**Kick-off memo: brushless servo motor, 92 frame**

Builders of packaging, handling and small machine tools buy axis motors from our automation distributors. They need a compact one that bolts to existing machines. Plan for 5,000 a year at a middle price: cost matters, but a returned motor costs more than a saved part.

**Ratings**
- 1.59 N m continuous at stall, 5 N m peak, 600 W, up to 4,980 rpm.
- The drive has a 340 V DC bus and gives 3 A rms continuously, 9 A at peak.
- Position must be known at power-up. The drive also needs a winding temperature signal, safely isolated from the phases.
- Cogging below 0.05 N m, for slow feeds. No holding brake.
- Belt pull of 300 N, 20 mm in front of the mounting face, and 100 N of thrust toward the motor. Bearings last 20,000 hours under that pull at full speed.

**Fits**
- Pilot 80 j6, 3 mm high; four M6 bolts on a 100 mm circle.
- Shaft end 16 k6, reaching 40 mm from the mounting face, for a 5 mm key. Customers draw hubs on with an M5 screw.
- Existing cables with M23 plugs: power, 5 + PE; signal, 12 poles. Each cable's exit must turn by hand through at least 240 degrees, with the other turned clear.

**Limits**
- Body within 100 mm square. Connectors no higher than 105 mm above the shaft's axis.
- No more than 160 mm behind the mounting face, connectors included in any direction.
- 3.2 kg at most.

**Surroundings**
- 40 °C air, splashing water, and gearbox oil at the shaft.
- IP65 with cables fitted. Insulation test to IEC 60034-1.

A distributor's workshop must be able to change the position sensor and either connector without cutting a wire.

We machine, grind, wind and assemble in house. Suppliers offer castings, forgings, mouldings, profiles, pressings, sintered parts, circuit boards, heat treatment and coatings.

The designer's answer:

**What the motor has to carry**

- Full speed is 521 rad/s, so 600 W is 1.15 N m there. Stall sets the continuous heating, and 9 A sets the peak.
- The belt pulls 300 N at x = 20, with x measured forward from the mounting face. Bearing centres at x = -14.5 and -82.2 take 300 × 102.2 / 67.7 = 453 N in front and 153 N behind.

**Design decisions**

1. **A wide, short magnet motor.** The stator's bore is 40 and its stack 28. At 1.59 N m the mean shear on the bore is 1.59 / (2π × 0.020² × 0.028) = 23 kPa. A 32 mm bore at the same shear needs a 44 mm stack. That 16 mm takes the connectors from 144 to 160 mm behind the face and uses up the limit.

2. **Twelve separate teeth.** In a one-piece stator, a winding nozzle must pass a 2.4 mm slot opening and keep a lane free in the slot. Single teeth are wound in the open. Each takes 88 turns of 0.56 wire in room for 90; 80 turns would give 4.86 N m at 9 A, 3 % short of the peak.
   - Four coils in series make a phase: 352 turns × 94 mm = 33 m, or about 2.3 ohms. Copper heat at stall with the drive's full 3 A is 3 × 3² × 2.3 = 62 W cold, and about 82 W with the copper at 100 °C.
   - With an estimated 0.85 T in the gap, flux per pole is 0.637 × 0.85 × 15.7 × 28 mm² = 0.24 mWb. With eight poles this gives about 0.594 N m per ampere.
   - Back-EMF at full speed is 0.594 × 521 / 3 × √6 = 253 V peak between lines, under the 340 V bus.

3. **Two magnet rows against cogging.** Twelve teeth and eight poles cog every 15 degrees, so the rows stand 7.5 degrees apart. One rotor sheet does both: the middle of a pole lies 3.75 degrees to one side of its tab, and the rear 28 sheets are turned over. The neodymium magnets are glued and wrapped in glass tape to 39.2 diameter, which leaves a running gap of 0.4.

4. **Heat out through an aluminium tube.** The stator ring is 78.1 across and the housing's bore 78. Going from 20 to 100 °C takes 78 × 11×10⁻⁶ × 80 = 0.07 of that grip and leaves 0.03. Epoxy fills the slots and bonds the windings to the housing. The price is a stator that can't be rewound.

5. **A fixed front bearing and a sliding rear one.** The front is a 6004, the rear a 6202.
   - The front seat is 0.02 tight, but warming by 80 K opens it by 0.037. A steel retainer therefore clamps the outer ring with about 3 kN.
   - The rear ring slides against a wave washer, which takes up the growth between housing and shaft. Its nominal 140 N loses about 12 N to that growth when hot, and still exceeds the 100 N thrust. An O-ring keeps the ring from creeping.

6. **A C45 shaft, stepped for assembly.** At the 19 mm circlip groove, belt bending is 300 N × 28.5 mm = 8.6 N m, or about 13 MPa; even tripled by the notch, that is far below C45's fatigue strength of roughly 250 MPa. The seal's track is also 19, so the 20 mm bearing passes it untouched. It is induction hardened. The seal's sprung lip faces outward, against water and oil.

7. **Connectors on top of the rear bell.** On the rear face they would end 120 + 8 + 41 = 169 mm behind the mounting face, over the limit. On top they reach 95 mm above the axis. The swivels are 38 apart and each mouth reaches 41, so one must point outward while the other turns through its 270 degrees.

8. **Plugs between stator and leads.** A link board on the windings makes the series links and the star point. Its phase header and the thermistor's socket stand out of the resin and show in a window of the rear bell. No lead is potted in. The thermistor has its own sheath and plug and leaves through the signal connector.

9. **Insulation made of few pieces.** One 0.2 aramid liner closes round each coil side and stands 2.5 past each end of the stack. Moulded caps carry the end turns over its edges. Copper on the board is to stand at least 2 apart, in resin.

10. **Sealing at metal-to-metal joints.** Cords of 1.8 in 1.4 deep spigot grooves are squeezed 22 %. Face cords of 1.5 in grooves of 1.15 are squeezed 23 %. Screws close the metal, so the squeeze doesn't depend on their torque.

**How each piece is made**

- Housing: 6063 extrusion, sawn, bored, tapped and anodised. Contact faces stay bare for the earth path.
- Front and rear bells: A356, gravity die cast with draft and machining stock. 5,000 a year repays a simple die; milling from solid would cut away most of each block.
- Rear cover: 1.5 steel sheet, blanked, pressed and powder coated.
- Connector plate: 6061 flat bar, milled and anodised.
- Shaft: turned, milled, hardened, and ground between tapped centres.
- Rotor and stator sheets: 0.5 electrical steel, stamped. Stator sheets lock together in the die by dimples.
- End insulators: glass-filled PPS, moulded.
- Balance rings: turned 6061. Bearing retainer: stamped S355, zinc plated.
- Link board: etched high-temperature FR4.
- Bought: bearings, seals, magnets, wire, liner paper, resin, encoder, thermistor, plugs, M23 receptacles and screws.

**Leads**

Three phase leads and an earth of 0.75 mm² rise through the power port. Two thermistor leads and six encoder leads rise through the other. A tie in the rear bell anchors each bundle, and loops leave slack for plugs and swivels. The earth contact leads the others by 1.5.

**Order of assembly**

1. Fit insulators, pins and liners to each tooth, and wind it.
2. Close the ring, weld its seams, solder on the link board and fit the thermistor.
3. Drop the ring into the warmed housing. Pot it round a mandrel and hone the bore clean.
4. Press rings and core on the shaft; glue, tape and balance; press on the rear bearing.
5. Clamp the front bearing in its bell, press the shaft through, and fit circlip and seal.
6. Guide the rotor in on a fixture and screw down the front bell.
7. Add the wave washer and rear bell, then mount and align the encoder.
8. Screw on the plate and connector feet from above. Snap in the elbows, which are wired at the bench.
9. Plug in, earth, tie, close the cover and test.

For service, the cover's four screws open the way to the encoder and every plug.

**Check against the brief**

| Target | Verdict |
|---|---|
| 1.59 N m at stall | 3 × 0.594 = 1.78 N m by estimate, 12 % to spare; torque and heating in 40 °C air to be tested |
| 5 N m peak | Not shown: 9 × 0.594 = 5.35 N m at 9 A is only 7 % over, on an estimated gap field; that torque, and the winding's fit in room for 90, are to be tested, and a shortfall needs a longer stack |
| 600 W, 4,980 rpm, 340 V | Torque met at 1.15 / 0.594 = 1.9 A; voltage open until the winding's resistive and inductive drops are worked out and added, as phasors, to the 253 V; heating at full speed to be tested |
| Cogging below 0.05 N m | To be tested |
| Side load and 20,000 h | Met at nominal preload only: a front bearing rated 9.95 kN, under 0.56 × 453 + 2 × 140 = 534 N, lasts about 22,000 h, but a preload above 147 N takes it under 20,000; the washer's gap must be toleranced or shimmed to prevent that, and the grease's life when hot is to be tested |
| 100 N thrust toward the motor | Met: the circlip and the retainer's clamp of about 3 kN hold the front bearing against it; the nominal preload, about 128 N when hot, also keeps the play closed |
| Position at power-up, isolated temperature signal | Angle within a turn met by the absolute encoder; no turn counter is specified, so the buyer must say whether turns count too. Isolation met: the thermistor's insulation is rated 4 kV |
| Flange, shaft and M23 fits | Sizes met: pilot 80 × 3, four holes on 100, shaft 16 × 40 with 5 mm keyway and M5 thread, inserts 5 + PE and 12 poles; contact assignment to be compared with the existing cables |
| Exit turns 240° | Met: 270°, with the other turned outward |
| Body 100 square | Met: 89 wide, and 90 high up to the connector pad |
| 105 above the axis | Met: 95 |
| 160 behind the face | Met: 144, connector pointing rearward |
| 3.2 kg | Met by estimate: 2.8 kg |
| IP65, insulation test | To be tested, as is the shaft seal in gearbox oil; sealing needs both plugs screwed on |
| Service without cutting wires | Met; cable ties are renewed, and the foot screws, partly under the elbows, need a ball-ended key |
| Middle price | Not costed |

**Weak spots**

- The swivel's O-ring brakes it with only an estimated 0.3 N m, so a heavy cable needs its own support.
- The stator's sockets and plugs clear the bell's window by under 1 mm, so the stator must go in at the right angle.
- With no brake, the shaft coasts when the drive drops out. A raised load would fall, so the data sheet demands a spring-applied brake on the machine for every axis that gravity can move, sized by its builder, and, where a hand could reach moving parts before they stop, guards that stay locked until the shaft stands still.
- The connector pad stands behind the two upper mounting screws, so they need a short angled key.

design.py (build123d, millimetres) builds the pieces and their assembly, and ends with product, the parts list, where each made piece names the folder of its shop programs. Its other words: bodies: what moves as one, the first standing still; joins: how the copies of a body hold; joints: a tree, each at 0 in the pose drawn; cables: drawn only; order: each copy with the way it comes from, and how far; show: about six seconds of the product at work; stands: false if it is held, hung or bolted down; mounted: what a wall, door or bench holds; in_place: wound, tied or threaded where it sits; carries: the load of its use; yearly: how many are made in a year; spec: the ratings, loads, sizes and flows of such a product; drives: what moves each axis. Part 1 of 2:

FILE: design.py
"""Brushless servo motor, 92 frame: 1.59 N m at stall, 4980 rpm on a 340 V bus, absolute encoder, no brake.

Round pieces are built along their own Z, which points to the shaft's tip, with Y up. In the product x = 0 is the mounting face.
"""
from functools import cache
from math import atan2, cos, degrees, hypot, radians, sin, sqrt, tan

from build123d import *


# Frame
FRAME = 88.8
AXIS_Z = FRAME / 2
FLANGE_T, FLANGE_R = 10.2, 4.5
HOUSING_L, BELL_L, OVERALL_L = 74, 36, 127.2
HOUSING_X = -FLANGE_T
BELL_X = HOUSING_X - HOUSING_L
REAR_X = BELL_X - BELL_L
TIE_CIRCLE, TIE_ANGLE = 92, 30  # the M4 screws of both bells
TIE_FAR, TIE_NEAR = TIE_CIRCLE / 2 * cos(radians(TIE_ANGLE)), TIE_CIRCLE / 2 * sin(radians(TIE_ANGLE))
FRONT_TIES = [(TIE_FAR, TIE_NEAR), (-TIE_NEAR, TIE_FAR), (-TIE_FAR, -TIE_NEAR), (TIE_NEAR, -TIE_FAR)]
REAR_TIES = [(TIE_FAR, TIE_NEAR), (-TIE_FAR, TIE_NEAR), (-TIE_NEAR, -TIE_FAR), (TIE_NEAR, -TIE_FAR)]
TAP_DRILL = {2.5: 2.05, 3: 2.5, 4: 3.3, 5: 4.2}
CLEAR = {2.5: 2.7, 3: 3.4, 4: 4.5}
LEAD_IN = 0.5
STOCK, DRAFT, CORE_DRAFT, CAST_R = 1.1, 2, 2, 1.5  # of the gravity die castings

# Housing
LAND, SCALLOP_R, EDGE_R = 27.8, 7.5, 1
GROOVE_FROM, GROOVE_ROOT, GROOVE_TO, GROOVE_DEPTH = 9.6, 16, 19.6, 3.3
STATOR_D, FRONT_BORE = 78, 77
TIE_TAP, TIE_DRILL = 10.5, 13  # depths
SPIGOT_L, SPIGOT_PLAY, SPIGOT_BORE = 5.5, 0.04, 69
CORD, GLAND_DEPTH, GLAND_W, GLAND_AT = 1.8, 1.4, 2.5, 1.3  # O-ring grooves on the spigots

# Front bell: metric servo flange, pilot 80 j6, M6 bolts on a 100 circle
PILOT_D, PILOT_H, MOUNT_CIRCLE, MOUNT_D, MOUNT_SINK = 80, 3, 100, 7, 8.6
FLANGE_DRAFT = 1.5
NOTCH_DEPTH, NOTCH_R = 6, 0.5  # the root radius leaves the screw's head a flat seat
NOTCH = [(46, 13.3, 0), (46, 28.2, 0), (35.3, 28.2, 4.5), (35.3, 21.3, 4)]
RECESS_D, RECESS_X = 70, PILOT_H - 0.75  # the pilot's face is set back from a hub on the shaft
FRONT_HUB_D, FRONT_WALL, RIBS, RIB_T = 49, 4, 4, 3

# Bearings and what locks them
FRONT_BEARING, REAR_BEARING = (20, 42, 12), (15, 35, 11)  # 6004, 6202
FRONT_BEARING_X = -8.5  # its outer face
COLLAR_X = FRONT_BEARING_X - FRONT_BEARING[2]
ABUTMENT_D, ABUTMENT_RELIEF = 37, 1  # bell and retainer bear on the outer ring only
RETAINER_D, RETAINER_T, RETAINER_CIRCLE, RETAINER_BOSS_D, RETAINER_TAP, RETAINER_DRILL = 62, 2.5, 50, 8, 7, 9
RETAINER_NIP = 0.2  # the ring stands proud of its hub, so that four M3 at 0.5 N m clamp it with 3 kN, hot or cold
FRONT_HUB_X = COLLAR_X + RETAINER_NIP
SHAFT_RING_D, SHAFT_RING_T, SHAFT_GROOVE_W, SHAFT_RING_LAND = 19, 1.2, 1.3, 1.5  # DIN 471 20
SEAL, SEAL_X, SEAL_STOP_D = (19, 32, 7), -5, 29.5  # DIN 3760 AS in an H8 bore, with its back on a shoulder
WAVE_D, WAVE_BORE, WAVE_T, WAVE_GAP, WAVE_PRESS = 34.5, 28, 0.6, 1.4, 0.3  # the bearings' play and minus widths open the gap to its working height of 1.6; its free height is 2.3, drawn lower
CREEP_CORD, CREEP_GROOVE_D, CREEP_GROOVE_W, CREEP_Z = 1.5, 37.5, 2, 2.5  # an O-ring keeps the sliding outer ring from creeping in its warm seat
SEAT_GRIP, BELL_GRIP, SLIDE_PLAY = 0.01, 0.02, 0.02  # k5 on the shaft; N7 in the front bell

# Rear bell, measured from its joint face
PAD_Y, PAD_HALF, WAIST_HALF, SHOULDER_Y, SKIRT_Y, BELLY_R = 46, 42.5, 33.4, 17.6, -29.2, 41.5
NOTCH_ROOT, NOTCH_W, NOTCH_BLEND = 13.4, 9, 2  # the flange is notched behind the housing's grooves
NOTCH_DRAFT = 4  # the die's halves shut on each other along the notches' flanks
BELL_CORNER_R, WAIST_R, BELL_EDGE_R, EAR_T, PAD_STOCK = 3.6, 5, 2.1, 3, 2.5
BELL_WALL, REAR_HUB_D, REAR_HUB_Z, REAR_LIP_D, REAR_LIP_T = 4, 43, 7.5, 26, 3
POCKET_Z = REAR_HUB_Z - REAR_BEARING[2] - WAVE_GAP
WINDOW_R, WINDOW_W, WINDOW_FROM, WINDOW_ARC = 28.3, 9.2, 66, 60  # for the stator's two sockets
SHELF_AT, SHELF_Z, SHELF_HOLE = (21, 32.5), -9, 6  # under each port, for a cable tie's stud
BOSS_D, BOSS_SPOT_D, BOSS_Z, TETHER_HOLES = 6.5, 8, -11, [(23, 0), (-23, 0)]
EARTH_AT, EARTH_Z = (-33.3, 0), -24
BOSSES = [*[(x, y, BOSS_Z) for x, y in TETHER_HOLES], (*EARTH_AT, EARTH_Z)]
SHELVES = [(side * SHELF_AT[0], SHELF_AT[1]) for side in (-1, 1)]
COVER_HOLES = [(31.6, 34.4), (-31.6, 34.4), (-38.8, -23.4), (38.8, -23.4)]
ROOM_R, ROOM_HALF, ROOM_WAIST, ROOM_NECK, ROOM_TOP = 35.9, 38.8, 47, 25.8, 39.8
COVER_R, COVER_HALF, COVER_SKIRT, COVER_TOP = 39.7, 42.6, -27.2, 43.6
M3_TAP, M3_DRILL, M4_TAP, M4_DRILL = 6, 7.5, 8, 10  # depths

# Face seals of cover, plate and connector feet: the screws clamp metal on metal, and the cord is squeezed 23 %
FACE_CORD, FACE_GROOVE_W, FACE_GROOVE_DEPTH = 1.5, 2, 1.15
COVER_SEAL_OUT, PORT_SEAL_BORE = 1.9, 18.5  # from the room's wall to the cord's middle; the O-rings round the ports
PORT_SEAL_R = (PORT_SEAL_BORE + FACE_CORD) / 2

# Rear cover
COVER_T = 1.5
DOME_H = OVERALL_L + REAR_X - COVER_T
DOME_TOP_R, DOME_FOOT_R, DOME_BLEND = 25, 31, 3

# Connector plate
PLATE_L, PLATE_W, PLATE_T = 34, 81, 8
PLATE_X, PLATE_Z = BELL_X - 17.5, AXIS_Z + PAD_Y
PLATE_HOLES = [(x, y) for y in (-35.6, 35.6) for x in (-12, 12)]
PLATE_SPOT_D, PLATE_SPOT = 6.5, 0.6
CONNECTOR_Y, LEAD_HOLE_D, PAD_PORT_DEPTH = 19, 16, 10

# M23 x 1 right-angle swivel receptacles, measured from the foot's underside
FOOT_W, FOOT_PITCH, FOOT_LUG, FOOT_BODY, FOOT_H = 25, 19.8, 2.4, 10, 13
FOOT_HOLES = [(x * FOOT_PITCH / 2, y * FOOT_PITCH / 2) for y in (-1, 1) for x in (-1, 1)]
SWIVEL_D, SNAP_D, SNAP_BORE, SNAP_Z, SNAP_T = 19, 20, 17.8, 4.5, 0.8  # the elbow's neck, and the spring ring that locks it in its foot
NECK_SEAL_BORE, NECK_CORD, NECK_GROOVE_W, NECK_SEAL_Z = 18.5, 1, 1.4, 9  # the O-ring that seals the swivel and brakes it
BARREL_Z, BARREL_D, BARREL_END, BARREL_BACK, ELBOW_H = 26.3, 26, 22, -14.7, 41
THREAD_D, THREAD_FROM, MOUTH, NOSE_D, NOSE_L = 23, 27.5, 41, 21.4, 6
BARREL_RING_AT, LID_SCREW_AT, RIDGE_HALF, SPINE_HALF = 25.6, -10.4, 3.4, 4.5
THREAD_FLATS, THREAD_FLAT_R = (48, 132), 10.8  # they interrupt the thread, for a quick-lock plug
INSERT_D, INSERT_FROM, INSERT_TO, CONTACT_FROM, CONTACT_TO, EARTH_LEAD = 19, 22, 30, 18, 39, 1.5  # the earth contact makes first
COLLAR_T, CODING_W, CODING_H = 0.8, 2, 1.6  # a key along the top of each mouth lets the plug in one way only
POWER_SWIVEL, FEEDBACK_SWIVEL = 19, 17  # from pointing rearward
SWIVEL_ARC, POWER_OUTWARD, FEEDBACK_OUTWARD = 270, 90 - POWER_SWIVEL, -90 - FEEDBACK_SWIVEL  # each swivels evenly about its own side
POWER_PINS = [(5.3 * cos(radians(60 * k)), 5.3 * sin(radians(60 * k))) for k in range(6)]  # M23 power insert, 5 + PE, 2 mm: 1, 2, PE, 4, 5, 6
EARTH_PIN, PHASE_PINS = POWER_PINS[2], [POWER_PINS[k] for k in (0, 1, 5)]
SIGNAL_PINS = [(r * cos(radians(360 / count * k - 90)), r * sin(radians(360 / count * k - 90))) for r, count in ((6, 9), (2.4, 3)) for k in range(count)]  # M23 signal insert, 12 poles, 1 mm

# Stator: twelve segments, each a stack of laminations
TEETH, SHEET_T, SHEETS = 12, 0.5, 56
STACK_L, STACK_X = SHEETS * SHEET_T, -35
STACK_MID = STACK_X - STACK_L / 2
HALF_PITCH = 180 / TEETH
BORE_D, TOOTH_W, TIP_HALF, TIP_BACK, YOKE_IN = 40, 6.6, 4, 21.4, 33.5
TIP_X, YOKE_HALF = sqrt((BORE_D / 2) ** 2 - TIP_HALF ** 2), YOKE_IN * tan(radians(HALF_PITCH))
SHRINK_FIT = 0.1  # the housing goes on at 150 C, and still grips the ring at its running heat of 100 C
TONGUE_AT, TONGUE_R, TONGUE_PLAY = 36.5, 0.8, 0.05
SEAM_W, SEAM_DEPTH = 2, 0.6  # a groove along each joint keeps the laser's bead under the shrink fit
DIMPLES, DIMPLE_D, DIMPLE_H = [(24.5, 0), (31, 0)], 2, 0.25  # half-sheared; each presses into the pit of the next sheet
PEG_AT, PEG_D, PEG_L, PEG_PLAY = (36.1, 0), 2, 2, 0.1  # the die's pilot hole, which then locates the end insulators
PAPER_T, PAPER_OVER, PAPER_LAP, PAPER_GAP = 0.2, 2.5, 3.5, 0.05  # slot liners: thickness, creepage past each end of the stack, lap, and play to the slot's middle
CAP_WALL, CAP_DRAFT, SADDLE_R, LIP_W = 1.1, 0.5, 1, 0.9
SADDLE_T = PAPER_OVER + SADDLE_R
INNER_CHEEK, OUTER_CHEEK = (10.4, 6), (16.6, 9)  # width, height
CHEEK_ROOT_R = 0.3
PIN_AT, PIN_D, PIN_L, PIN_FOOT, POST_D, POST_H = (35.3, 4.5), 1.1, 10.5, 1, 3.2, 4
PIN_SEAT_D, PIN_RIBS, PIN_RIB_W = 0.9, 4, 0.15  # the foot is as wide as its hole, and its knurl cuts in
COIL_IN, COIL_OUT, COIL_SIDE = TIP_BACK + PAPER_T, YOKE_IN - PAPER_T, TOOTH_W / 2 + PAPER_T
COIL_GAP, COIL_BUILD = 0.5, 3.6  # from the slot's middle, and from the tooth: six layers have room for 18 + 18 + 18 + 15 + 12 + 9 = 90 turns
TURNS, WIRE_D, TAIL_Z = 88, 0.63, 5  # wire 0.56 under its enamel; 2.3 ohms a phase, and 1.78 N m at 3 A with hot magnets
POT_FRONT, POT_REAR, FEED_D, FEED_R = 9.5, 12.5, 4, 30
BOARD_D, BOARD_BORE, BOARD_T = 76, 43, 1.6
BOARD_X = STACK_X - STACK_L - OUTER_CHEEK[1]
PIN_R, PIN_ANGLE = hypot(*PIN_AT), degrees(atan2(PIN_AT[1], PIN_AT[0]))
PIN_HOLE_D, VENT_D, VENT_R = 1.3, 3.5, 34.5  # a vent over each slot lets air out and resin through
LEAD_ANGLES = [90 - 2 * HALF_PITCH * k + PIN_ANGLE for k in range(3)]  # U, V, W, seen from the rear

# The stator's sockets, for the phases and the thermistor, stand on the link board and look through the rear bell
SOCKET_R, HEADER_ANGLE, SENSOR_ANGLE = 27.4, LEAD_ANGLES[1], 90 + HALF_PITCH
HEADER_W, SENSOR_W, SOCKET_T, SOCKET_H, SOCKET_DEPTH, SOCKET_WALL, PLUG_L = 13.8, 7.5, 5.4, 12.8, 9, 0.8, 9
LATCH_W, LATCH_T, LATCH_BARB, LATCH_Z = 3.4, 0.9, 0.7, 9
HEADER_PITCH, HEADER_HOLE_D, HEADER_TAIL, SENSOR_PITCH = 4.2, 1.4, 0.5, 2.5
SENSOR_D, SENSOR_L, SENSOR_HOLE_D = 3.2, 5, 3.5
PHASE_LEAD_D, SIGNAL_LEAD_D = 1.8, 0.9

# Rotor: eight poles in two offset rows
POLES, ROW_OFFSET = 8, 7.5
CORE_D, CORE_BORE, CORE_GRIP = 32, 20, 0.04  # the shaft's seat is knurled, and drawn plain
NIB_W, NIB_H, NIB_R = 0.8, 0.6, 0.2  # between the magnets, which they place within 0.3 degrees
TAB_W, TAB_FLOOR, TAB_PLAY = 3, 9, 0.1  # the groove in the shaft that clocks the sheets; the rear half of them is turned over, which offsets its row
MAGNET_T, MAGNET_EDGE, MAGNET_ARC, MAGNET_L = 3.35, 1.2, 41.5, 13.7  # two rows leave 0.6 between the balance rings
GLUE_BED, WRAP_T = 0.05, 0.2
BALANCE_D, BALANCE_T = 37, 3

# Shaft: end 16 k6 x 40, keyway DIN 6885 5 x 5
SHAFT_D, SHAFT_TIP, TIP_CHAMFER = 16, 40, 1
KEY_W, KEY_DEPTH, KEY_L = 5, 3, 29
COLLAR_D, SHOULDER_D, NECK_D, STUB_D, STUB_L = 23, 19, 12, 8, 10
CENTRES = {5: (5.3, 8.1, 4, 13.5, 17), 4: (4.3, 6.7, 3.2, 10, 14)}  # DIN 332-2 D, M5 in the tip and M4 in the stub: recess, mouth, depths of recess, thread and drill
RELIEF, STEP_LEAD, TRACK_LEAD = 0.4, (0.3, 0.3), (0.4, 1.1)  # grinding reliefs; lead-ins, across and along, 20 degrees for the seal's lips
TRACK_X, JOURNAL_X = PILOT_H + 1, FRONT_BEARING_X + SHAFT_GROOVE_W + SHAFT_RING_LAND
SEAT_X, SEAT_END = STACK_X + BALANCE_T, STACK_X - STACK_L - BALANCE_T - 1
TAB_GROOVE_X = SEAT_X - 1
REAR_BEARING_X = BELL_X + REAR_HUB_Z
NECK_X = REAR_BEARING_X - REAR_BEARING[2] - 1
ENCODER_X = BELL_X + BOSS_Z
STUB_X = ENCODER_X + 2
SHAFT_END = STUB_X - STUB_L

# Encoder, measured from its tether
ENCODER_D, CARRIER_L, ENCODER_BOARD_T, TETHER_T = 37.5, 17, 1.2, 0.3
ENCODER_HUB_D, ENCODER_HUB_L, HUB_SEAT = 14, 15.5, -12.5
DISC_D, DISC_T, DISC_Z, TRACK_R = 31, 1, -13, 13
CHIPS_AT = [(-11, 0), (11, 0), (0, -11)]
SOCKET_Y, PLUG_SIZE = 13, (10, 4, 5)

# Earth lug and the ties on both bundles of leads
LUG_T, LUG_L, LOCK_WASHER_T = 0.8, 13, 0.4
TIE_LOOP, TIE_STRAP, TIE_STUD_D, BUNDLE = 6, (2.5, 0.7), 4, 0.38
TIE_REACH = BELL_X + SHELF_Z - PLATE_X
LOOP_AT, LOOP_DEPTH = (18, 16), 16.5  # where the stator's leads come back, and how far behind the ports they turn, in bends of three diameters or more

# Labels
LABEL_T, RATING_SIZE, RATING_X = 0.1, (69.5, 48), -46
WARNING_SIDE, WARNING_R, WARNING_X = 21.6, 1.5, -26.6

UP = (Align.CENTER, Align.CENTER, Align.MIN)
DOWN = (Align.CENTER, Align.CENTER, Align.MAX)


def polar(r, angle):
    return r * cos(radians(angle)), r * sin(radians(angle))


def rounded(corners):
    """A face from corners (x, y) or (x, y, radius)."""
    with BuildSketch() as face:
        with BuildLine():
            Polyline(*[c[:2] for c in corners], close=True)
        make_face()
        for x, y, r in (c for c in corners if len(c) > 2 and c[2]):
            fillet(face.vertices().sort_by_distance((x, y, 0))[0], r)
    flat = face.face()
    return flat if flat.normal_at().Z > 0 else -flat


def section(corners):
    """Half a section (radius, z), to be revolved about Z."""
    return Plane.XZ * rounded(corners)


def level(z):
    return Plane.XY.offset(z)


def both_sides(half):
    """An outline from its right half, which runs upward."""
    return half + [(-x, *rest) for x, *rest in reversed(half) if x]


def drafted(face, z0, z1, angle):
    """The face at z0, drawn to z1 and narrowing by the angle (widening, if that is negative)."""
    with BuildPart() as body:
        extrude(level(z0) * face, amount=abs(z1 - z0), dir=(0, 0, 1 if z1 > z0 else -1))
        sides = [f for f in body.faces() if abs(f.normal_at().Z) < 0.5]
        draft(sides, Plane((0, 0, z0), z_dir=(0, 0, z1 - z0)), angle)
    return body.part


def drilled_hole(d, depth):
    """A blind hole from z = 0 down, with the drill's point."""
    with BuildPart() as hole:
        revolve(section([(0, 0), (d / 2, 0), (d / 2, -depth), (0, -depth - d / 2 * tan(radians(31)))]), Axis.Z)
    return hole.part


def tapped_hole(size, thread, depth):
    with BuildPart() as hole:
        add(drilled_hole(TAP_DRILL[size], depth))
        Cylinder(size / 2, thread, align=DOWN)
    return hole.part


def spigot_profile(bore):
    """(radius, length) along a bell's spigot from its tip to the joint face: lead-in, land, O-ring groove, land."""
    r, root = (bore - SPIGOT_PLAY) / 2, bore / 2 - GLAND_DEPTH
    return [(r - LEAD_IN, SPIGOT_L), (r, SPIGOT_L - LEAD_IN), (r, GLAND_AT + GLAND_W), (root, GLAND_AT + GLAND_W), (root, GLAND_AT), (r, GLAND_AT), (r, 0)]


# ---------------------------------------------------------------- frame

def housing_corners():
    half, root = FRAME / 2, FRAME / 2 - GROOVE_DEPTH
    upper = [(half, GROOVE_FROM, 2 * EDGE_R), (root, GROOVE_ROOT, EDGE_R), (half, GROOVE_TO, EDGE_R), (half, LAND, EDGE_R), (LAND, LAND, SCALLOP_R), (LAND, half, EDGE_R)]
    return both_sides([(x, -y, r) for x, y, r in reversed(upper)] + upper)


HOUSING_STEP = STACK_X - HOUSING_X  # the shoulder that the stator stops on
HOUSING_BORE = [(STATOR_D / 2 + LEAD_IN, -HOUSING_L), (STATOR_D / 2, 1 - HOUSING_L), (STATOR_D / 2, HOUSING_STEP), (FRONT_BORE / 2, HOUSING_STEP), (FRONT_BORE / 2, -1), (FRONT_BORE / 2 + LEAD_IN, 0)]


def make_housing():
    with BuildPart() as housing:
        extrude(rounded(housing_corners()), amount=-HOUSING_L)
        revolve(section([(0, -HOUSING_L), *HOUSING_BORE, (0, 0)]), Axis.Z, mode=Mode.SUBTRACT)
        with Locations(*FRONT_TIES):
            add(tapped_hole(4, TIE_TAP, TIE_DRILL), mode=Mode.SUBTRACT)
        with Locations(*[Location((x, y, -HOUSING_L), (180, 0, 0)) for x, y in REAR_TIES]):
            add(tapped_hole(4, TIE_TAP, TIE_DRILL), mode=Mode.SUBTRACT)
    return housing.part


FRONT_FACE = [(PILOT_D / 2 - LEAD_IN, PILOT_H), (PILOT_D / 2, PILOT_H - LEAD_IN), (PILOT_D / 2, 0)]
FRONT_SEAT_R = (FRONT_BEARING[1] - BELL_GRIP) / 2
FRONT_SEAT = [(FRONT_SEAT_R + LEAD_IN, FRONT_HUB_X), (FRONT_SEAT_R, FRONT_HUB_X + LEAD_IN), (FRONT_SEAT_R, FRONT_BEARING_X), (ABUTMENT_D / 2, FRONT_BEARING_X),
              (ABUTMENT_D / 2, FRONT_BEARING_X + ABUTMENT_RELIEF), (SEAL_STOP_D / 2, FRONT_BEARING_X + ABUTMENT_RELIEF), (SEAL_STOP_D / 2, SEAL_X)]
SEAL_SEAT = [(RECESS_D / 2 + PILOT_H - RECESS_X, PILOT_H), (RECESS_D / 2, RECESS_X), (SEAL[1] / 2 + 0.3, RECESS_X), (SEAL[1] / 2, RECESS_X - 0.9), (SEAL[1] / 2, SEAL_X), (SEAL_STOP_D / 2, SEAL_X)]
RETAINER_HOLES = [polar(RETAINER_CIRCLE / 2, 360 / RIBS * k) for k in range(RIBS)]
FRONT_SPIGOT = [(r, HOUSING_X - length) for r, length in spigot_profile(FRONT_BORE)]
FRONT_PARTING = HOUSING_X - STOCK
MOUNT_HOLES = [polar(MOUNT_CIRCLE / 2, 45 + 90 * k) for k in range(4)]


@cache
def front_bell_casting():
    pocket_floor, spigot_tip, hub_end = RECESS_X - FRONT_WALL, FRONT_PARTING - SPIGOT_L, FRONT_HUB_X - STOCK
    with BuildSketch() as flange:
        RectangleRounded(FRAME, FRAME, FLANGE_R)
    with BuildSketch() as hub:  # with a boss on each rib for the retainer's screws
        Circle(FRONT_HUB_D / 2 + 0.5)
        with Locations(*RETAINER_HOLES):
            Circle(RETAINER_BOSS_D / 2)
        fillet(hub.vertices().filter_by(lambda v: abs(v.X * v.Y) > 1), 2.5)
    with BuildSketch() as pockets:
        Circle(SPIGOT_BORE / 2)
        add(hub.face(), mode=Mode.SUBTRACT)
        with PolarLocations(SPIGOT_BORE / 2, RIBS):
            Rectangle(SPIGOT_BORE / 2, RIB_T, mode=Mode.SUBTRACT)
        fillet(pockets.vertices().filter_by(lambda v: min(abs(v.X), abs(v.Y)) < RIB_T / 2 + 0.01), 2.3)
    with BuildPart() as pocket:
        add(drafted(pockets.faces()[0], FRONT_PARTING, pocket_floor, 3))
        fillet(pocket.edges().group_by(Axis.Z)[-1], CAST_R)
    with BuildPart() as notch:
        add(drafted(rounded(NOTCH), -NOTCH_DEPTH, 2 * PILOT_H, -3))
        fillet(notch.edges().group_by(Axis.Z)[0], NOTCH_R)
    pilot, spigot, seat, lip = PILOT_D / 2 + STOCK, FRONT_BORE / 2 + STOCK, FRONT_BEARING[1] / 2 - STOCK, SEAL_STOP_D / 2 - STOCK
    with BuildPart() as bell:
        add(drafted(flange.face(), FRONT_PARTING, STOCK, FLANGE_DRAFT))
        revolve(section([(0, 0), (pilot + 2, 0), (pilot + 2, STOCK), (pilot + 0.2, STOCK, CAST_R), (pilot, PILOT_H + STOCK), (0, PILOT_H + STOCK)]), Axis.Z)
        with PolarLocations(0, 4):
            add(notch.part, mode=Mode.SUBTRACT)
        revolve(section([(SPIGOT_BORE / 2, FRONT_PARTING), (spigot + 2, HOUSING_X), (spigot + 2, FRONT_PARTING), (spigot + 0.3, FRONT_PARTING, CAST_R), (spigot, spigot_tip), (SPIGOT_BORE / 2 + 0.4, spigot_tip)]), Axis.Z)
        with PolarLocations(0, RIBS):
            add(pocket.part, mode=Mode.SUBTRACT)
        add(drafted(hub.face(), FRONT_PARTING, hub_end, DRAFT))
        revolve(section([(0, PILOT_H + STOCK), (lip, PILOT_H + STOCK), (lip - 0.45, FRONT_BEARING_X - STOCK), (seat - 0.45, FRONT_BEARING_X - STOCK, CAST_R), (seat, hub_end), (0, hub_end)]), Axis.Z, mode=Mode.SUBTRACT)
    return bell.part


def make_front_bell():
    with BuildPart() as bell:
        add(front_bell_casting())
        revolve(section([(0, PILOT_H), *FRONT_FACE, (FRAME, 0), (FRAME, 2 * PILOT_H), (0, 2 * PILOT_H)]), Axis.Z, mode=Mode.SUBTRACT)
        revolve(section([(SPIGOT_BORE / 2, HOUSING_X - SPIGOT_L), *FRONT_SPIGOT, (FRAME, HOUSING_X), (FRAME, FRONT_HUB_X), (SPIGOT_BORE / 2, FRONT_HUB_X)]), Axis.Z, mode=Mode.SUBTRACT)
        split(bisect_by=level(FRONT_HUB_X), keep=Keep.TOP)
        revolve(section([(0, PILOT_H), *SEAL_SEAT[:-1], *FRONT_SEAT[::-1], (0, FRONT_HUB_X)]), Axis.Z, mode=Mode.SUBTRACT)
        with Locations(*[Location((x, y, FRONT_HUB_X), (180, 0, 0)) for x, y in RETAINER_HOLES]):
            add(tapped_hole(3, RETAINER_TAP, RETAINER_DRILL), mode=Mode.SUBTRACT)
        with Locations(*FRONT_TIES):
            Hole(CLEAR[4] / 2)
        with Locations(*[Location((x, y, HOUSING_X), (180, 0, 0)) for x, y in MOUNT_HOLES]):
            CounterSinkHole(MOUNT_D / 2, MOUNT_SINK / 2, counter_sink_angle=90)
    return bell.part


def make_bearing_retainer():
    with BuildPart() as retainer:
        add(ring(RETAINER_D, ABUTMENT_D, RETAINER_T))
        with Locations(*RETAINER_HOLES):
            Hole(CLEAR[3] / 2)
    return retainer.part


def bell_corners():
    """The rear bell at its joint face: round belly, side walls, a waist for the upper screws, and the pad."""
    half, belly = FRAME / 2, BELLY_R * sqrt(2)
    return both_sides([(0, -belly, BELLY_R - 3), (belly + SKIRT_Y, SKIRT_Y, 2), (half, SKIRT_Y, BELL_CORNER_R), (half, SHOULDER_Y, BELL_CORNER_R), (WAIST_HALF, SHOULDER_Y, WAIST_R), (PAD_HALF, PAD_Y + PAD_STOCK, BELL_CORNER_R)])


def cavity_corners(out=0):
    """The encoder's room at the rear face, or a line that runs so far outside it."""
    belly, waist, half, neck = (ROOM_R + out) * sqrt(2), ROOM_WAIST + out * sqrt(2), ROOM_HALF + out, ROOM_NECK + out
    return both_sides([(0, -belly, ROOM_R + out), (half, half - belly, 6 + out), (half, waist - half, 6 + out), (neck, waist - neck, 7 - out), (neck, ROOM_TOP + out, 4 + out)])


def cover_corners():
    belly = COVER_R * sqrt(2)
    return both_sides([(0, -belly, COVER_R), (belly + COVER_SKIRT, COVER_SKIRT, 2), (COVER_HALF, COVER_SKIRT, 3.8), (COVER_HALF, 15.6, 2.5), (32, 15.6, 5), (38.2, 37.6, 5), (26, COVER_TOP, 10)])


def flange_notches():
    half = FRAME / 2
    with BuildPart() as notches:
        for side in (1, -1):
            for y in (NOTCH_ROOT, -NOTCH_ROOT):
                corners = [(side * (half + 1), y - NOTCH_W / 2), (side * (half - GROOVE_DEPTH), y, 2.5), (side * (half + 1), y + NOTCH_W / 2)]
                add(drafted(rounded(corners), STOCK, -EAR_T, NOTCH_DRAFT))
        fillet([e for e in notches.edges().group_by(Axis.Z)[0] if abs(e.center().X) < half + 0.5], NOTCH_BLEND)
    return notches.part


def socket_window(width=WINDOW_W):
    with BuildSketch() as window:
        SlotArc(Edge.make_circle(WINDOW_R, start_angle=WINDOW_FROM, end_angle=WINDOW_FROM + WINDOW_ARC), width)
    return drafted(window.face(), STOCK, -BELL_WALL, 3)


REAR_SEAT = [(REAR_BEARING[1] / 2 + LEAD_IN, REAR_HUB_Z), ((REAR_BEARING[1] + SLIDE_PLAY) / 2, REAR_HUB_Z - LEAD_IN), ((REAR_BEARING[1] + SLIDE_PLAY) / 2, POCKET_Z), (REAR_LIP_D / 2, POCKET_Z), (REAR_LIP_D / 2, POCKET_Z - REAR_LIP_T - 1)]
PAD_HOLES = [(y, PLATE_X - BELL_X + x) for x, y in PLATE_HOLES]  # across, along
PAD_PORTS = [(y, PLATE_X - BELL_X) for y in (-CONNECTOR_Y, CONNECTOR_Y)]


@cache
def rear_bell_room():
    """What the die's core forms from the rear: the encoder's room, less the hub and the bosses that stand in it."""
    hub_end = POCKET_Z - REAR_LIP_T
    with BuildPart() as room:
        add(drafted(rounded(cavity_corners()), -BELL_L - STOCK, -BELL_WALL, CORE_DRAFT))
        revolve(section([(0, -BELL_WALL), (REAR_HUB_D / 2, -BELL_WALL), (REAR_HUB_D / 2 - 0.3, hub_end, 1.5), (0, hub_end)]), Axis.Z, mode=Mode.SUBTRACT)
        for x, y, z in BOSSES:
            with BuildSketch(mode=Mode.PRIVATE) as boss:  # each runs on as a rib to the side wall
                SlotCenterPoint((2 * x, y), (x, y), BOSS_D)
            add(drafted(boss.face(), z - STOCK, 0, -DRAFT - 1), mode=Mode.SUBTRACT)
        with BuildSketch(mode=Mode.PRIVATE) as shelves:  # they fill the upper corners
            with Locations(*[(x + BOSS_D / 2 * x / abs(x), y + BOSS_D / 2) for x, y in SHELVES]):
                RectangleRounded(2 * BOSS_D, 2 * BOSS_D, BOSS_D / 2)
        for shelf in shelves.faces():
            add(drafted(shelf, SHELF_Z, 0, -DRAFT - 1), mode=Mode.SUBTRACT)
        rib_roots = [e for e in room.edges() if abs(e.center().X) > ROOM_R and abs(e.center().Y) < BOSS_D - 1 and -BELL_L < e.center().Z < -BELL_WALL - 1]
        fillet([*room.edges().group_by(Axis.Z)[-1], *rib_roots], CAST_R)
    return room.part


@cache
def rear_bell_casting():
    spigot, seat, lip = STATOR_D / 2 + STOCK, REAR_BEARING[1] / 2 - STOCK, REAR_LIP_D / 2 - STOCK
    ears = rounded([corner for corner in housing_corners() if abs(corner[1]) >= LAND])
    with BuildPart() as bell:
        add(drafted(rounded(bell_corners()), STOCK, -BELL_L - STOCK, DRAFT))
        fillet(bell.edges().group_by(Axis.Z)[0], BELL_EDGE_R)
        add(drafted(ears, STOCK, -EAR_T, DRAFT))
        add(rear_bell_room(), mode=Mode.SUBTRACT)
        revolve(section([(0, 0), (spigot + 1.8, 0), (spigot + 1.8, STOCK), (spigot + 0.3, STOCK, CAST_R), (spigot, SPIGOT_L + STOCK), (SPIGOT_BORE / 2 + 0.4, SPIGOT_L + STOCK), (SPIGOT_BORE / 2, STOCK, CAST_R),
                         (REAR_HUB_D / 2 + 0.5, STOCK, CAST_R), (REAR_HUB_D / 2, REAR_HUB_Z + STOCK), (0, REAR_HUB_Z + STOCK)]), Axis.Z)
        revolve(section([(0, REAR_HUB_Z + STOCK), (seat, REAR_HUB_Z + STOCK), (seat - 0.6, POCKET_Z + STOCK, CAST_R), (lip, POCKET_Z + STOCK), (lip - 0.3, POCKET_Z - REAR_LIP_T), (0, POCKET_Z - REAR_LIP_T)]), Axis.Z, mode=Mode.SUBTRACT)
        add(socket_window(), mode=Mode.SUBTRACT)
        add(flange_notches(), mode=Mode.SUBTRACT)
    return bell.part


def make_rear_bell():
    pad = Plane((0, PAD_Y, 0), x_dir=(1, 0, 0), z_dir=(0, 1, 0))
    with BuildPart() as bell:
        add(rear_bell_casting())
        revolve(section([(SPIGOT_BORE / 2, SPIGOT_L), *spigot_profile(STATOR_D), (FRAME, 0), (FRAME, REAR_HUB_Z), (SPIGOT_BORE / 2, REAR_HUB_Z)]), Axis.Z, mode=Mode.SUBTRACT)
        revolve(section([(0, REAR_HUB_Z), *REAR_SEAT, (0, REAR_SEAT[-1][1])]), Axis.Z, mode=Mode.SUBTRACT)
        with Locations((0, 0, CREEP_Z)):
            Cylinder(CREEP_GROOVE_D / 2, CREEP_GROOVE_W, align=UP, mode=Mode.SUBTRACT)
        split(bisect_by=level(REAR_HUB_Z), keep=Keep.BOTTOM)
        split(bisect_by=level(-BELL_L), keep=Keep.TOP)
        split(bisect_by=pad, keep=Keep.BOTTOM)
        with BuildSketch(level(-BELL_L)):  # the groove of the cover's seal
            add(rounded(cavity_corners(COVER_SEAL_OUT + FACE_GROOVE_W / 2)))
            add(rounded(cavity_corners(COVER_SEAL_OUT - FACE_GROOVE_W / 2)), mode=Mode.SUBTRACT)
        extrude(amount=FACE_GROOVE_DEPTH, mode=Mode.SUBTRACT)
        with Locations(*[(x, y, 1) for x, y in REAR_TIES]):
            Cylinder(CLEAR[4] / 2, EAR_T + 1, align=DOWN, mode=Mode.SUBTRACT)
        with Locations(*[Location((x, y, -BELL_L), (180, 0, 0)) for x, y in COVER_HOLES]):
            add(tapped_hole(4, M4_TAP, M4_DRILL), mode=Mode.SUBTRACT)
        with Locations(*[Location(at, (180, 0, 0)) for at in BOSSES]):
            Cylinder(BOSS_SPOT_D / 2, 2 * STOCK, align=UP, mode=Mode.SUBTRACT)
            add(tapped_hole(3, M3_TAP, M3_DRILL), mode=Mode.SUBTRACT)
        with Locations(*[Location((x, y, SHELF_Z), (180, 0, 0)) for x, y in SHELVES]):
            add(drilled_hole(TIE_STUD_D, SHELF_HOLE), mode=Mode.SUBTRACT)
        with Locations(pad):
            with Locations(*[(x, -z) for x, z in PAD_HOLES]):
                add(tapped_hole(3, M3_TAP, M3_DRILL), mode=Mode.SUBTRACT)
            with Locations(*[(x, -z) for x, z in PAD_PORTS]):
                Cylinder(LEAD_HOLE_D / 2, PAD_PORT_DEPTH, align=DOWN, mode=Mode.SUBTRACT)
    return bell.part


def dome_line(side):
    """The cover's front face (side 0) or rear face (side 1), from the axis out."""
    slope = atan2(DOME_H, DOME_FOOT_R - DOME_TOP_R)
    shift, drop = (side - 1) * COVER_T * tan(slope / 2), side * COVER_T
    return [(0, -DOME_H - drop), (DOME_TOP_R + shift, -DOME_H - drop, DOME_BLEND + drop), (DOME_FOOT_R + shift, -drop, DOME_BLEND + COVER_T - drop), (FRAME, -drop)]


def make_rear_cover():
    with BuildPart() as cover:
        revolve(section(dome_line(0) + dome_line(1)[::-1]), Axis.Z)
        extrude(rounded(cover_corners()), amount=2 * DOME_H, both=True, mode=Mode.INTERSECT)
        with Locations(*COVER_HOLES):
            Hole(CLEAR[4] / 2)
    return cover.part


def make_cover_seal():
    """An O-ring as it lies in its groove."""
    line = rounded(cavity_corners(COVER_SEAL_OUT)).outer_wire()
    with BuildPart() as seal:
        with BuildSketch(Plane(line @ 0, z_dir=line % 0)):
            Circle(FACE_CORD / 2)
        sweep(path=line)
    return seal.part


PLATE_PORTS = [(0, -CONNECTOR_Y), (0, CONNECTOR_Y)]
FOOT_TAPS = [(x, y + port) for _, port in PLATE_PORTS for x, y in FOOT_HOLES]


def make_connector_plate():
    with BuildPart() as plate:
        Box(PLATE_L, PLATE_W, PLATE_T, align=UP)
        with Locations((0, 0, PLATE_T)):
            with Locations(*PLATE_HOLES):
                CounterBoreHole(CLEAR[3] / 2, PLATE_SPOT_D / 2, PLATE_SPOT)
            with Locations(*PLATE_PORTS):
                CounterSinkHole(LEAD_HOLE_D / 2, LEAD_HOLE_D / 2 + LEAD_IN, counter_sink_angle=90)
            with Locations(*FOOT_TAPS):
                Hole(2.5 / 2)  # M2.5, outside the seals of both faces
        with Locations(*PLATE_PORTS):
            add(ring(2 * PORT_SEAL_R + FACE_GROOVE_W, 2 * PORT_SEAL_R - FACE_GROOVE_W, FACE_GROOVE_DEPTH), mode=Mode.SUBTRACT)
    return plate.part


# ---------------------------------------------------------------- rotor

def shaft_steps():
    """(diameter, from, to) along the shaft, from its tip. The seal's track is under the front journal's size, so the bearing passes clear of it."""
    return [(SHAFT_D, SHAFT_TIP, TRACK_X), (SEAL[0], TRACK_X, JOURNAL_X), (FRONT_BEARING[0] + SEAT_GRIP, JOURNAL_X, COLLAR_X), (COLLAR_D, COLLAR_X, SEAT_X), (CORE_BORE + CORE_GRIP, SEAT_X, SEAT_END),
            (SHOULDER_D, SEAT_END, REAR_BEARING_X), (REAR_BEARING[0] + SEAT_GRIP, REAR_BEARING_X, NECK_X), (NECK_D, NECK_X, STUB_X), (STUB_D - SLIDE_PLAY, STUB_X, SHAFT_END)]


def shaft_profile(stock=lambda step: 0):
    """(radius, z) from the tip, with a lead-in on each step where a part goes on. stock: what is left on a step for grinding."""
    points = []
    for step in shaft_steps():
        d, start, end = step
        across, along = {SHAFT_TIP: (TIP_CHAMFER, TIP_CHAMFER), TRACK_X: TRACK_LEAD}.get(start, STEP_LEAD)
        r, nose, along = d / 2 + stock(step), d / 2 - across, along * (1 + stock(step) / across)
        points += [(nose, start), (r, start - along)] if start >= COLLAR_X else [(r, start)]
        points += [(r, end + along), (nose, end)] if end <= SEAT_X else [(r, end)]
    return points


# (diameter, z): the circlip's groove, and the reliefs at the ground shoulders
SHAFT_GROOVES = [(SHAFT_RING_D, FRONT_BEARING_X), (FRONT_BEARING[0] - RELIEF, COLLAR_X), (REAR_BEARING[0] - RELIEF, REAR_BEARING_X - SHAFT_GROOVE_W), (STUB_D - RELIEF, STUB_X - SHAFT_GROOVE_W)]


def tapped_centre(size):
    """The 60 degree seat lies outside the thread, in front of a plain recess."""
    recess, mouth, recess_depth, thread, depth = CENTRES[size]
    with BuildPart() as centre:
        add(tapped_hole(size, thread, depth))
        add(drilled_hole(recess, recess_depth))
        Cone(0, mouth / 2, mouth / 2 / tan(radians(30)), align=DOWN)
    return centre.part


def make_shaft():
    with BuildPart() as shaft:
        revolve(section([(0, SHAFT_TIP), *shaft_profile(), (0, SHAFT_END)]), Axis.Z)
        for d, z in SHAFT_GROOVES:
            with Locations((0, 0, z)):
                add(ring(2 * COLLAR_D, d, SHAFT_GROOVE_W), mode=Mode.SUBTRACT)
        for floor, width, middle, reach in ((SHAFT_D / 2 - KEY_DEPTH, KEY_W, SHAFT_TIP, KEY_L), (TAB_FLOOR, TAB_W, REAR_BEARING_X, TAB_GROOVE_X - REAR_BEARING_X)):
            with BuildSketch(Plane.XZ.offset(-floor)):  # the keyway, and the groove for the core's tabs; each is open at one end
                with Locations((0, middle)):
                    SlotOverall(2 * reach, width, rotation=90)
            extrude(amount=-KEY_DEPTH, mode=Mode.SUBTRACT)
        with Locations((0, 0, SHAFT_TIP)):
            add(tapped_centre(5), mode=Mode.SUBTRACT)
        with Locations(Location((0, 0, SHAFT_END), (180, 0, 0))):
            add(tapped_centre(4), mode=Mode.SUBTRACT)
    return shaft.part


def ring(outside, bore, length):
    with BuildPart() as part:
        with BuildSketch():
            Circle(outside / 2)
            Circle(bore / 2, mode=Mode.SUBTRACT)
        extrude(amount=length)
    return part.part


@cache
def core_outline():
    """The poles lie half the rows' offset to one side of the tab."""
    with BuildSketch() as outline:
        Circle(CORE_D / 2)
        with PolarLocations(CORE_D / 2, POLES, start_angle=180 / POLES - ROW_OFFSET / 2):
            RectangleRounded(2 * NIB_H, NIB_W, NIB_R)
        Circle(CORE_BORE / 2, mode=Mode.SUBTRACT)
        with Locations((0, TAB_FLOOR + TAB_PLAY)):
            RectangleRounded(TAB_W - TAB_PLAY, TAB_W, NIB_R, align=(Align.CENTER, Align.MIN))
    return outline.face()


def make_rotor_lamination():
    with BuildPart() as lamination:
        extrude(core_outline(), amount=SHEET_T, dir=(0, 0, 1))
    return lamination.part


def make_balance_ring():
    with BuildPart() as balance:
        add(ring(BALANCE_D, CORE_BORE, BALANCE_T))
        chamfer(balance.edges().filter_by(GeomType.CIRCLE), 0.3)
    return balance.part


def make_magnet():  # crowned against cogging
    r, half = CORE_D / 2 + GLUE_BED, MAGNET_ARC / 2
    with BuildPart() as magnet:
        with BuildSketch():
            with BuildLine():
                ThreePointArc(polar(r, -half), (r, 0), polar(r, half))
                Line(polar(r, half), polar(r + MAGNET_EDGE, half))
                ThreePointArc(polar(r + MAGNET_EDGE, half), (r + MAGNET_T, 0), polar(r + MAGNET_EDGE, -half))
                Line(polar(r + MAGNET_EDGE, -half), polar(r, -half))
            make_face()
        extrude(amount=MAGNET_L / 2, both=True)
    return magnet.part


MAGNET_ANGLES = [360 / POLES * k + (row - 0.5) * ROW_OFFSET for row in (0, 1) for k in range(POLES)]
MAGNET_PLACES = [Pos(0, 0, (0.5 - n // POLES) * STACK_L / 2) * Rot(0, 0, angle) for n, angle in enumerate(MAGNET_ANGLES)]


def make_magnet_wrap():
    """Glass tape and resin, cured on the magnets and turned to size."""
    with BuildPart() as wrap:
        with Locations((0, 0, -STACK_L / 2)):
            add(ring(CORE_D + 2 * (GLUE_BED + MAGNET_T + WRAP_T), BALANCE_D, STACK_L))
        with Locations(*MAGNET_PLACES):
            add(make_magnet(), mode=Mode.SUBTRACT)
    return wrap.part


# ---------------------------------------------------------------- stator

@cache
def segment_outline():
    """One tooth with its share of the yoke, along X; a tongue on one side and a groove on the other."""
    back = (STATOR_D + SHRINK_FIT) / 2
    side = [(TIP_X, TIP_HALF), (TIP_BACK, TIP_HALF), (TIP_BACK, TOOTH_W / 2), (YOKE_IN, TOOTH_W / 2), (YOKE_IN, YOKE_HALF), polar(back, HALF_PITCH)]
    with BuildSketch() as outline:
        with BuildLine():
            Polyline(*side)
            Polyline(*[(x, -y) for x, y in side])
            ThreePointArc(polar(back, HALF_PITCH), (back, 0), polar(back, -HALF_PITCH))
            ThreePointArc((TIP_X, TIP_HALF), (BORE_D / 2, 0), (TIP_X, -TIP_HALF))
        make_face()
        with Locations(polar(TONGUE_AT, HALF_PITCH)):
            Circle(TONGUE_R)
        with Locations(polar(TONGUE_AT, -HALF_PITCH)):
            Circle(TONGUE_R + TONGUE_PLAY, mode=Mode.SUBTRACT)
        with PolarLocations(back, 2, start_angle=-HALF_PITCH, angular_range=4 * HALF_PITCH):
            RectangleRounded(2 * SEAM_DEPTH, SEAM_W, SEAM_DEPTH - 0.1, mode=Mode.SUBTRACT)
    return outline.face()


def make_stator_lamination():
    with BuildPart() as lamination:
        extrude(segment_outline(), amount=SHEET_T, dir=(0, 0, 1))
        with Locations(PEG_AT):
            Hole(PEG_D / 2)
        with Locations(*DIMPLES):
            Cylinder(DIMPLE_D / 2, SHEET_T + DIMPLE_H, align=UP)
            Cylinder(DIMPLE_D / 2, DIMPLE_H, align=UP, mode=Mode.SUBTRACT)
    return lamination.part


PINS = [(PIN_AT[0], side * PIN_AT[1]) for side in (1, -1)]
LEDGE_END, LEDGE_W = PIN_AT[0] + POST_D / 2 + 0.3, 2 * PIN_AT[1] + POST_D + 0.6
LINER_L = STACK_L + 2 * PAPER_OVER

COIL_KNEE = (COIL_SIDE + COIL_BUILD + COIL_GAP / cos(radians(HALF_PITCH))) / tan(radians(HALF_PITCH))  # from here outward the coil has all its layers


def rectangle(x0, x1, width):
    return rounded([(x0, -width / 2), (x1, -width / 2), (x1, width / 2), (x0, width / 2)])


def beside_middle(x, gap):
    """The point at x that lies so far short of the slot's middle."""
    return x, x * tan(radians(HALF_PITCH)) - gap / cos(radians(HALF_PITCH))


def liner_line(inward):
    """A slot liner's section, so far inside its outer face: short flap, tooth tip, flank, yoke, and the long flap that laps the short one."""
    tip, yoke, flank, slope = TIP_BACK + inward, YOKE_IN - inward, TOOTH_W / 2 + inward, inward * sin(radians(HALF_PITCH))
    short, long = PAPER_GAP + 1.1 * PAPER_T + inward, PAPER_GAP + inward
    return [beside_middle(COIL_IN + PAPER_LAP + slope, short), beside_middle(tip, short), (tip, flank), (yoke, flank), beside_middle(yoke, long), beside_middle(COIL_IN + slope, long)]


def make_slot_liner():
    """One sheet closes round a coil's side: it parts the wire from the iron, and from the next phase. Its flaps are folded down after winding."""
    faces = [[ends[0], *[(*corner, radius) for corner in ends[1:-1]], ends[-1]] for ends, radius in ((liner_line(0), 2 * PAPER_T), (liner_line(PAPER_T), PAPER_T))]
    with BuildPart() as liner:
        extrude(rounded(faces[0] + faces[1][::-1]), amount=LINER_L / 2, both=True)
    return liner.part


def make_end_insulator():
    """It carries the end turns over the liners' edges. z = 0 lies on the stack's end; a peg in the yoke and two lips beside the tooth's tip locate it."""
    half = TOOTH_W / 2
    with BuildPart() as insulator:
        saddle = rounded([(-half, 0), (half, 0), (half, SADDLE_T, SADDLE_R), (-half, SADDLE_T, SADDLE_R)])
        extrude(Plane.YZ.offset(TIP_BACK - CAP_WALL / 2) * saddle, amount=YOKE_IN - TIP_BACK + CAP_WALL)
        add(drafted(rectangle(TIP_BACK - CAP_WALL, TIP_BACK, INNER_CHEEK[0]), 0, INNER_CHEEK[1], CAP_DRAFT))
        add(drafted(rectangle(YOKE_IN, YOKE_IN + CAP_WALL, OUTER_CHEEK[0]), 0, OUTER_CHEEK[1], CAP_DRAFT))
        fillet([e for e in insulator.edges() if min(abs(e.center().X - x) for x in (TIP_BACK, YOKE_IN)) < 0.1 and abs(e.center().Y) < half + 0.01 and 1 < e.center().Z < SADDLE_T + 0.01], CHEEK_ROOT_R)
        add(drafted(rectangle(YOKE_IN + CAP_WALL / 2, LEDGE_END, LEDGE_W), 0, CAP_WALL, 2))
        with Locations(*[(x, y, CAP_WALL) for x, y in PINS]):
            Cone(POST_D / 2, POST_D / 2 - 0.1, POST_H - CAP_WALL, align=UP)
        with BuildSketch():  # hollow underneath, where the dimples stand
            with Locations(((TIP_BACK + YOKE_IN) / 2, 0)):
                RectangleRounded(YOKE_IN - TIP_BACK, TOOTH_W - 2 * CAP_WALL, 0.5)
        extrude(amount=SADDLE_T - CAP_WALL, taper=2, mode=Mode.SUBTRACT)
        fillet(insulator.edges(Select.LAST).group_by(Axis.Z)[-1], CHEEK_ROOT_R)
        with Locations(PEG_AT):
            Cone((PEG_D - PEG_PLAY) / 2 - 0.1, (PEG_D - PEG_PLAY) / 2, PEG_L, align=DOWN)
        for side in (1, -1):
            add(drafted(Pos(0, side * (TIP_HALF + (PEG_PLAY + LIP_W) / 2)) * rectangle(TIP_BACK - CAP_WALL, TIP_BACK, LIP_W), 0, -PEG_L, CAP_DRAFT))
        with Locations(*[(x, y, PIN_FOOT) for x, y in PINS]):
            Cylinder(PIN_SEAT_D / 2, POST_H, align=UP, mode=Mode.SUBTRACT)
        with Locations(*[(YOKE_IN + CAP_WALL / 2, y, POST_H) for _, y in PINS]):  # ways for the coil's ends
            Box(CAP_WALL + 0.1, PIN_D + 2 * WIRE_D + 0.2, OUTER_CHEEK[1], align=UP, mode=Mode.SUBTRACT)
    return insulator.part


def make_terminal_pin():
    with BuildPart() as pin:
        Cylinder(PIN_D / 2, PIN_L + PIN_FOOT - POST_H, align=UP)
        Cylinder(PIN_SEAT_D / 2, PIN_L, align=UP)
        with PolarLocations(0, PIN_RIBS // 2, angular_range=180):
            Box(PIN_D, PIN_RIB_W, PIN_L - LEAD_IN, align=UP)
    return pin.part


@cache
def coil_body():
    """The winding's outside, about the stack's middle."""
    with BuildPart() as body:
        for x, build in ((COIL_IN, beside_middle(COIL_IN, COIL_GAP)[1] - COIL_SIDE), (COIL_KNEE, COIL_BUILD), (COIL_OUT, COIL_BUILD)):
            with BuildSketch(Plane.YZ.offset(x)):
                RectangleRounded(2 * (COIL_SIDE + build), STACK_L + 2 * (SADDLE_T + build), SADDLE_R + build)
        loft(ruled=True)
    return body.part


def make_coil():
    """Both ends are wrapped on the pins of the rear insulator; the turns are drawn as one body."""
    tail_z = -STACK_L / 2 - TAIL_Z
    with BuildPart() as coil:
        add(coil_body())
        with BuildSketch(Plane.YZ):
            RectangleRounded(2 * COIL_SIDE, STACK_L + 2 * SADDLE_T, SADDLE_R)
        extrude(amount=YOKE_IN, mode=Mode.SUBTRACT)
        fillet([e for e in coil.edges(Select.LAST) if e.bounding_box().size.X < 0.01], CHEEK_ROOT_R + 0.1)
        with Locations(*[(x, y, tail_z) for x, y in PINS]):
            Cylinder(WIRE_D / 2, PIN_AT[0] - COIL_OUT + 1, rotation=(0, -90, 0), align=UP)
            Cylinder(PIN_D / 2 + WIRE_D, 3 * WIRE_D)
            Cylinder(PIN_D / 2, 3 * WIRE_D, mode=Mode.SUBTRACT)
    return coil.part


BOARD_PINS = [polar(PIN_R, 2 * HALF_PITCH * k + side * PIN_ANGLE) for k in range(TEETH) for side in (1, -1)]
VENTS = [polar(VENT_R, 2 * HALF_PITCH * k + HALF_PITCH) for k in range(TEETH)]
SENSOR_AT = polar(SOCKET_R, SENSOR_ANGLE)
HEADER_SEAT, SENSOR_SEAT = (Pos(*polar(SOCKET_R, angle), BOARD_T) * Rot(0, 0, angle - 90) for angle in (HEADER_ANGLE, SENSOR_ANGLE))  # on the board, with Y outward
HEADER_PINS, SENSOR_PINS = [(k * HEADER_PITCH, 0) for k in (-1, 0, 1)], [(k * SENSOR_PITCH / 2, 0) for k in (-1, 1)]
LEAD_PADS = [tuple((HEADER_SEAT * Pos(*at)).position)[:2] for at in HEADER_PINS]


def make_link_board():
    with BuildPart() as board:
        add(ring(BOARD_D, BOARD_BORE, BOARD_T))
        for holes, d in ((BOARD_PINS, PIN_HOLE_D), (LEAD_PADS, HEADER_HOLE_D), (VENTS, VENT_D), ([SENSOR_AT], SENSOR_HOLE_D)):
            with Locations(*holes):
                Hole(d / 2)
    return board.part


def keyed_nose(width, play):
    """The section of a plug's nose: one corner is cut off."""
    x, y = width / 2 - SOCKET_WALL - play, SOCKET_T / 2 - SOCKET_WALL - play
    return rounded([(-x, -y), (x - 1, -y), (x, 1 - y), (x, y), (-x, y)])


def latching_socket(width):
    with BuildPart() as socket:
        Box(width, SOCKET_T, SOCKET_H, align=UP)
        extrude(level(SOCKET_H) * keyed_nose(width, 0), amount=-SOCKET_DEPTH, mode=Mode.SUBTRACT)
        extrude(Plane.YZ * rounded([(SOCKET_T / 2, LATCH_Z), (SOCKET_T / 2 + LATCH_BARB, LATCH_Z), (SOCKET_T / 2, LATCH_Z + 2)]), amount=LATCH_W / 2, both=True)
    return socket.part


def latching_plug(width):
    """As it sits in its socket, with the latch behind the barb."""
    side, arm, hook, back = SOCKET_T / 2, SOCKET_T / 2 + LATCH_BARB + 0.1, LATCH_Z - 0.1, SOCKET_H + PLUG_L
    with BuildPart() as plug:
        with Locations((0, 0, SOCKET_H)):
            Box(width, SOCKET_T, PLUG_L, align=UP)
        extrude(level(SOCKET_H) * keyed_nose(width, 0.05), amount=0.2 - SOCKET_DEPTH)
        latch = [(side, back - 3), (arm, back - 3), (arm, hook), (side + 0.1, hook), (arm, hook - 1.5), (arm + LATCH_T, hook - 1.5), (arm + LATCH_T, back + 2), (arm, back + 2), (arm, back - 2), (side, back - 2)]
        extrude(Plane.YZ * rounded(latch), amount=LATCH_W / 2, both=True)
    return plug.part


def make_phase_header():
    with BuildPart() as header:
        add(latching_socket(HEADER_W))
        with Locations(*HEADER_PINS):
            Hole(PIN_D / 2)
    return header.part


def make_header_pin():
    with BuildPart() as pin:
        with Locations((0, 0, -BOARD_T - HEADER_TAIL)):
            Cylinder(PIN_D / 2, BOARD_T + HEADER_TAIL + SOCKET_H - 2, align=UP)
    return pin.part


def make_phase_plug():
    with BuildPart() as plug:
        add(latching_plug(HEADER_W))
        with Locations(*HEADER_PINS):
            Cylinder(PIN_D / 2, SOCKET_H, align=UP, mode=Mode.SUBTRACT)
    return plug.part


def make_thermistor():
    """A probe in a closed insulating sheath, which reaches through the board to the end turns; its head is its socket."""
    with BuildPart() as probe:
        Cylinder(SENSOR_D / 2, SENSOR_L, align=DOWN)
        fillet(probe.edges().sort_by(Axis.Z)[0], SENSOR_D / 2 - 0.1)
        add(latching_socket(SENSOR_W))
    return probe.part


def make_sensor_plug():
    return latching_plug(SENSOR_W)


def potting_mandrel():
    """The PTFE tool that shuts the housing for potting, at its warm size, placed like the resin. Its foot plugs the front register, with an O-ring, and has the feed hole;
    its core swells against the teeth as it warms, and shrinks 0.3 free of them as it cools, so it needs no draft."""
    face, foot = -STACK_L / 2 - POT_FRONT, STACK_MID - HOUSING_X
    register = [(r, foot + length) for r, length in spigot_profile(FRONT_BORE)[2:]]
    with BuildPart() as mandrel:
        revolve(section([(0, STACK_L / 2 + 2 * POT_REAR), (BORE_D / 2, STACK_L / 2 + 2 * POT_REAR), (BORE_D / 2, face), (register[0][0], face), *register,
                         (FRAME / 2, foot), (FRAME / 2, foot - FLANGE_T), (0, foot - FLANGE_T)]), Axis.Z)
        with Locations(polar(FEED_R, HALF_PITCH)):
            Hole(FEED_D / 2)
    return mandrel.part
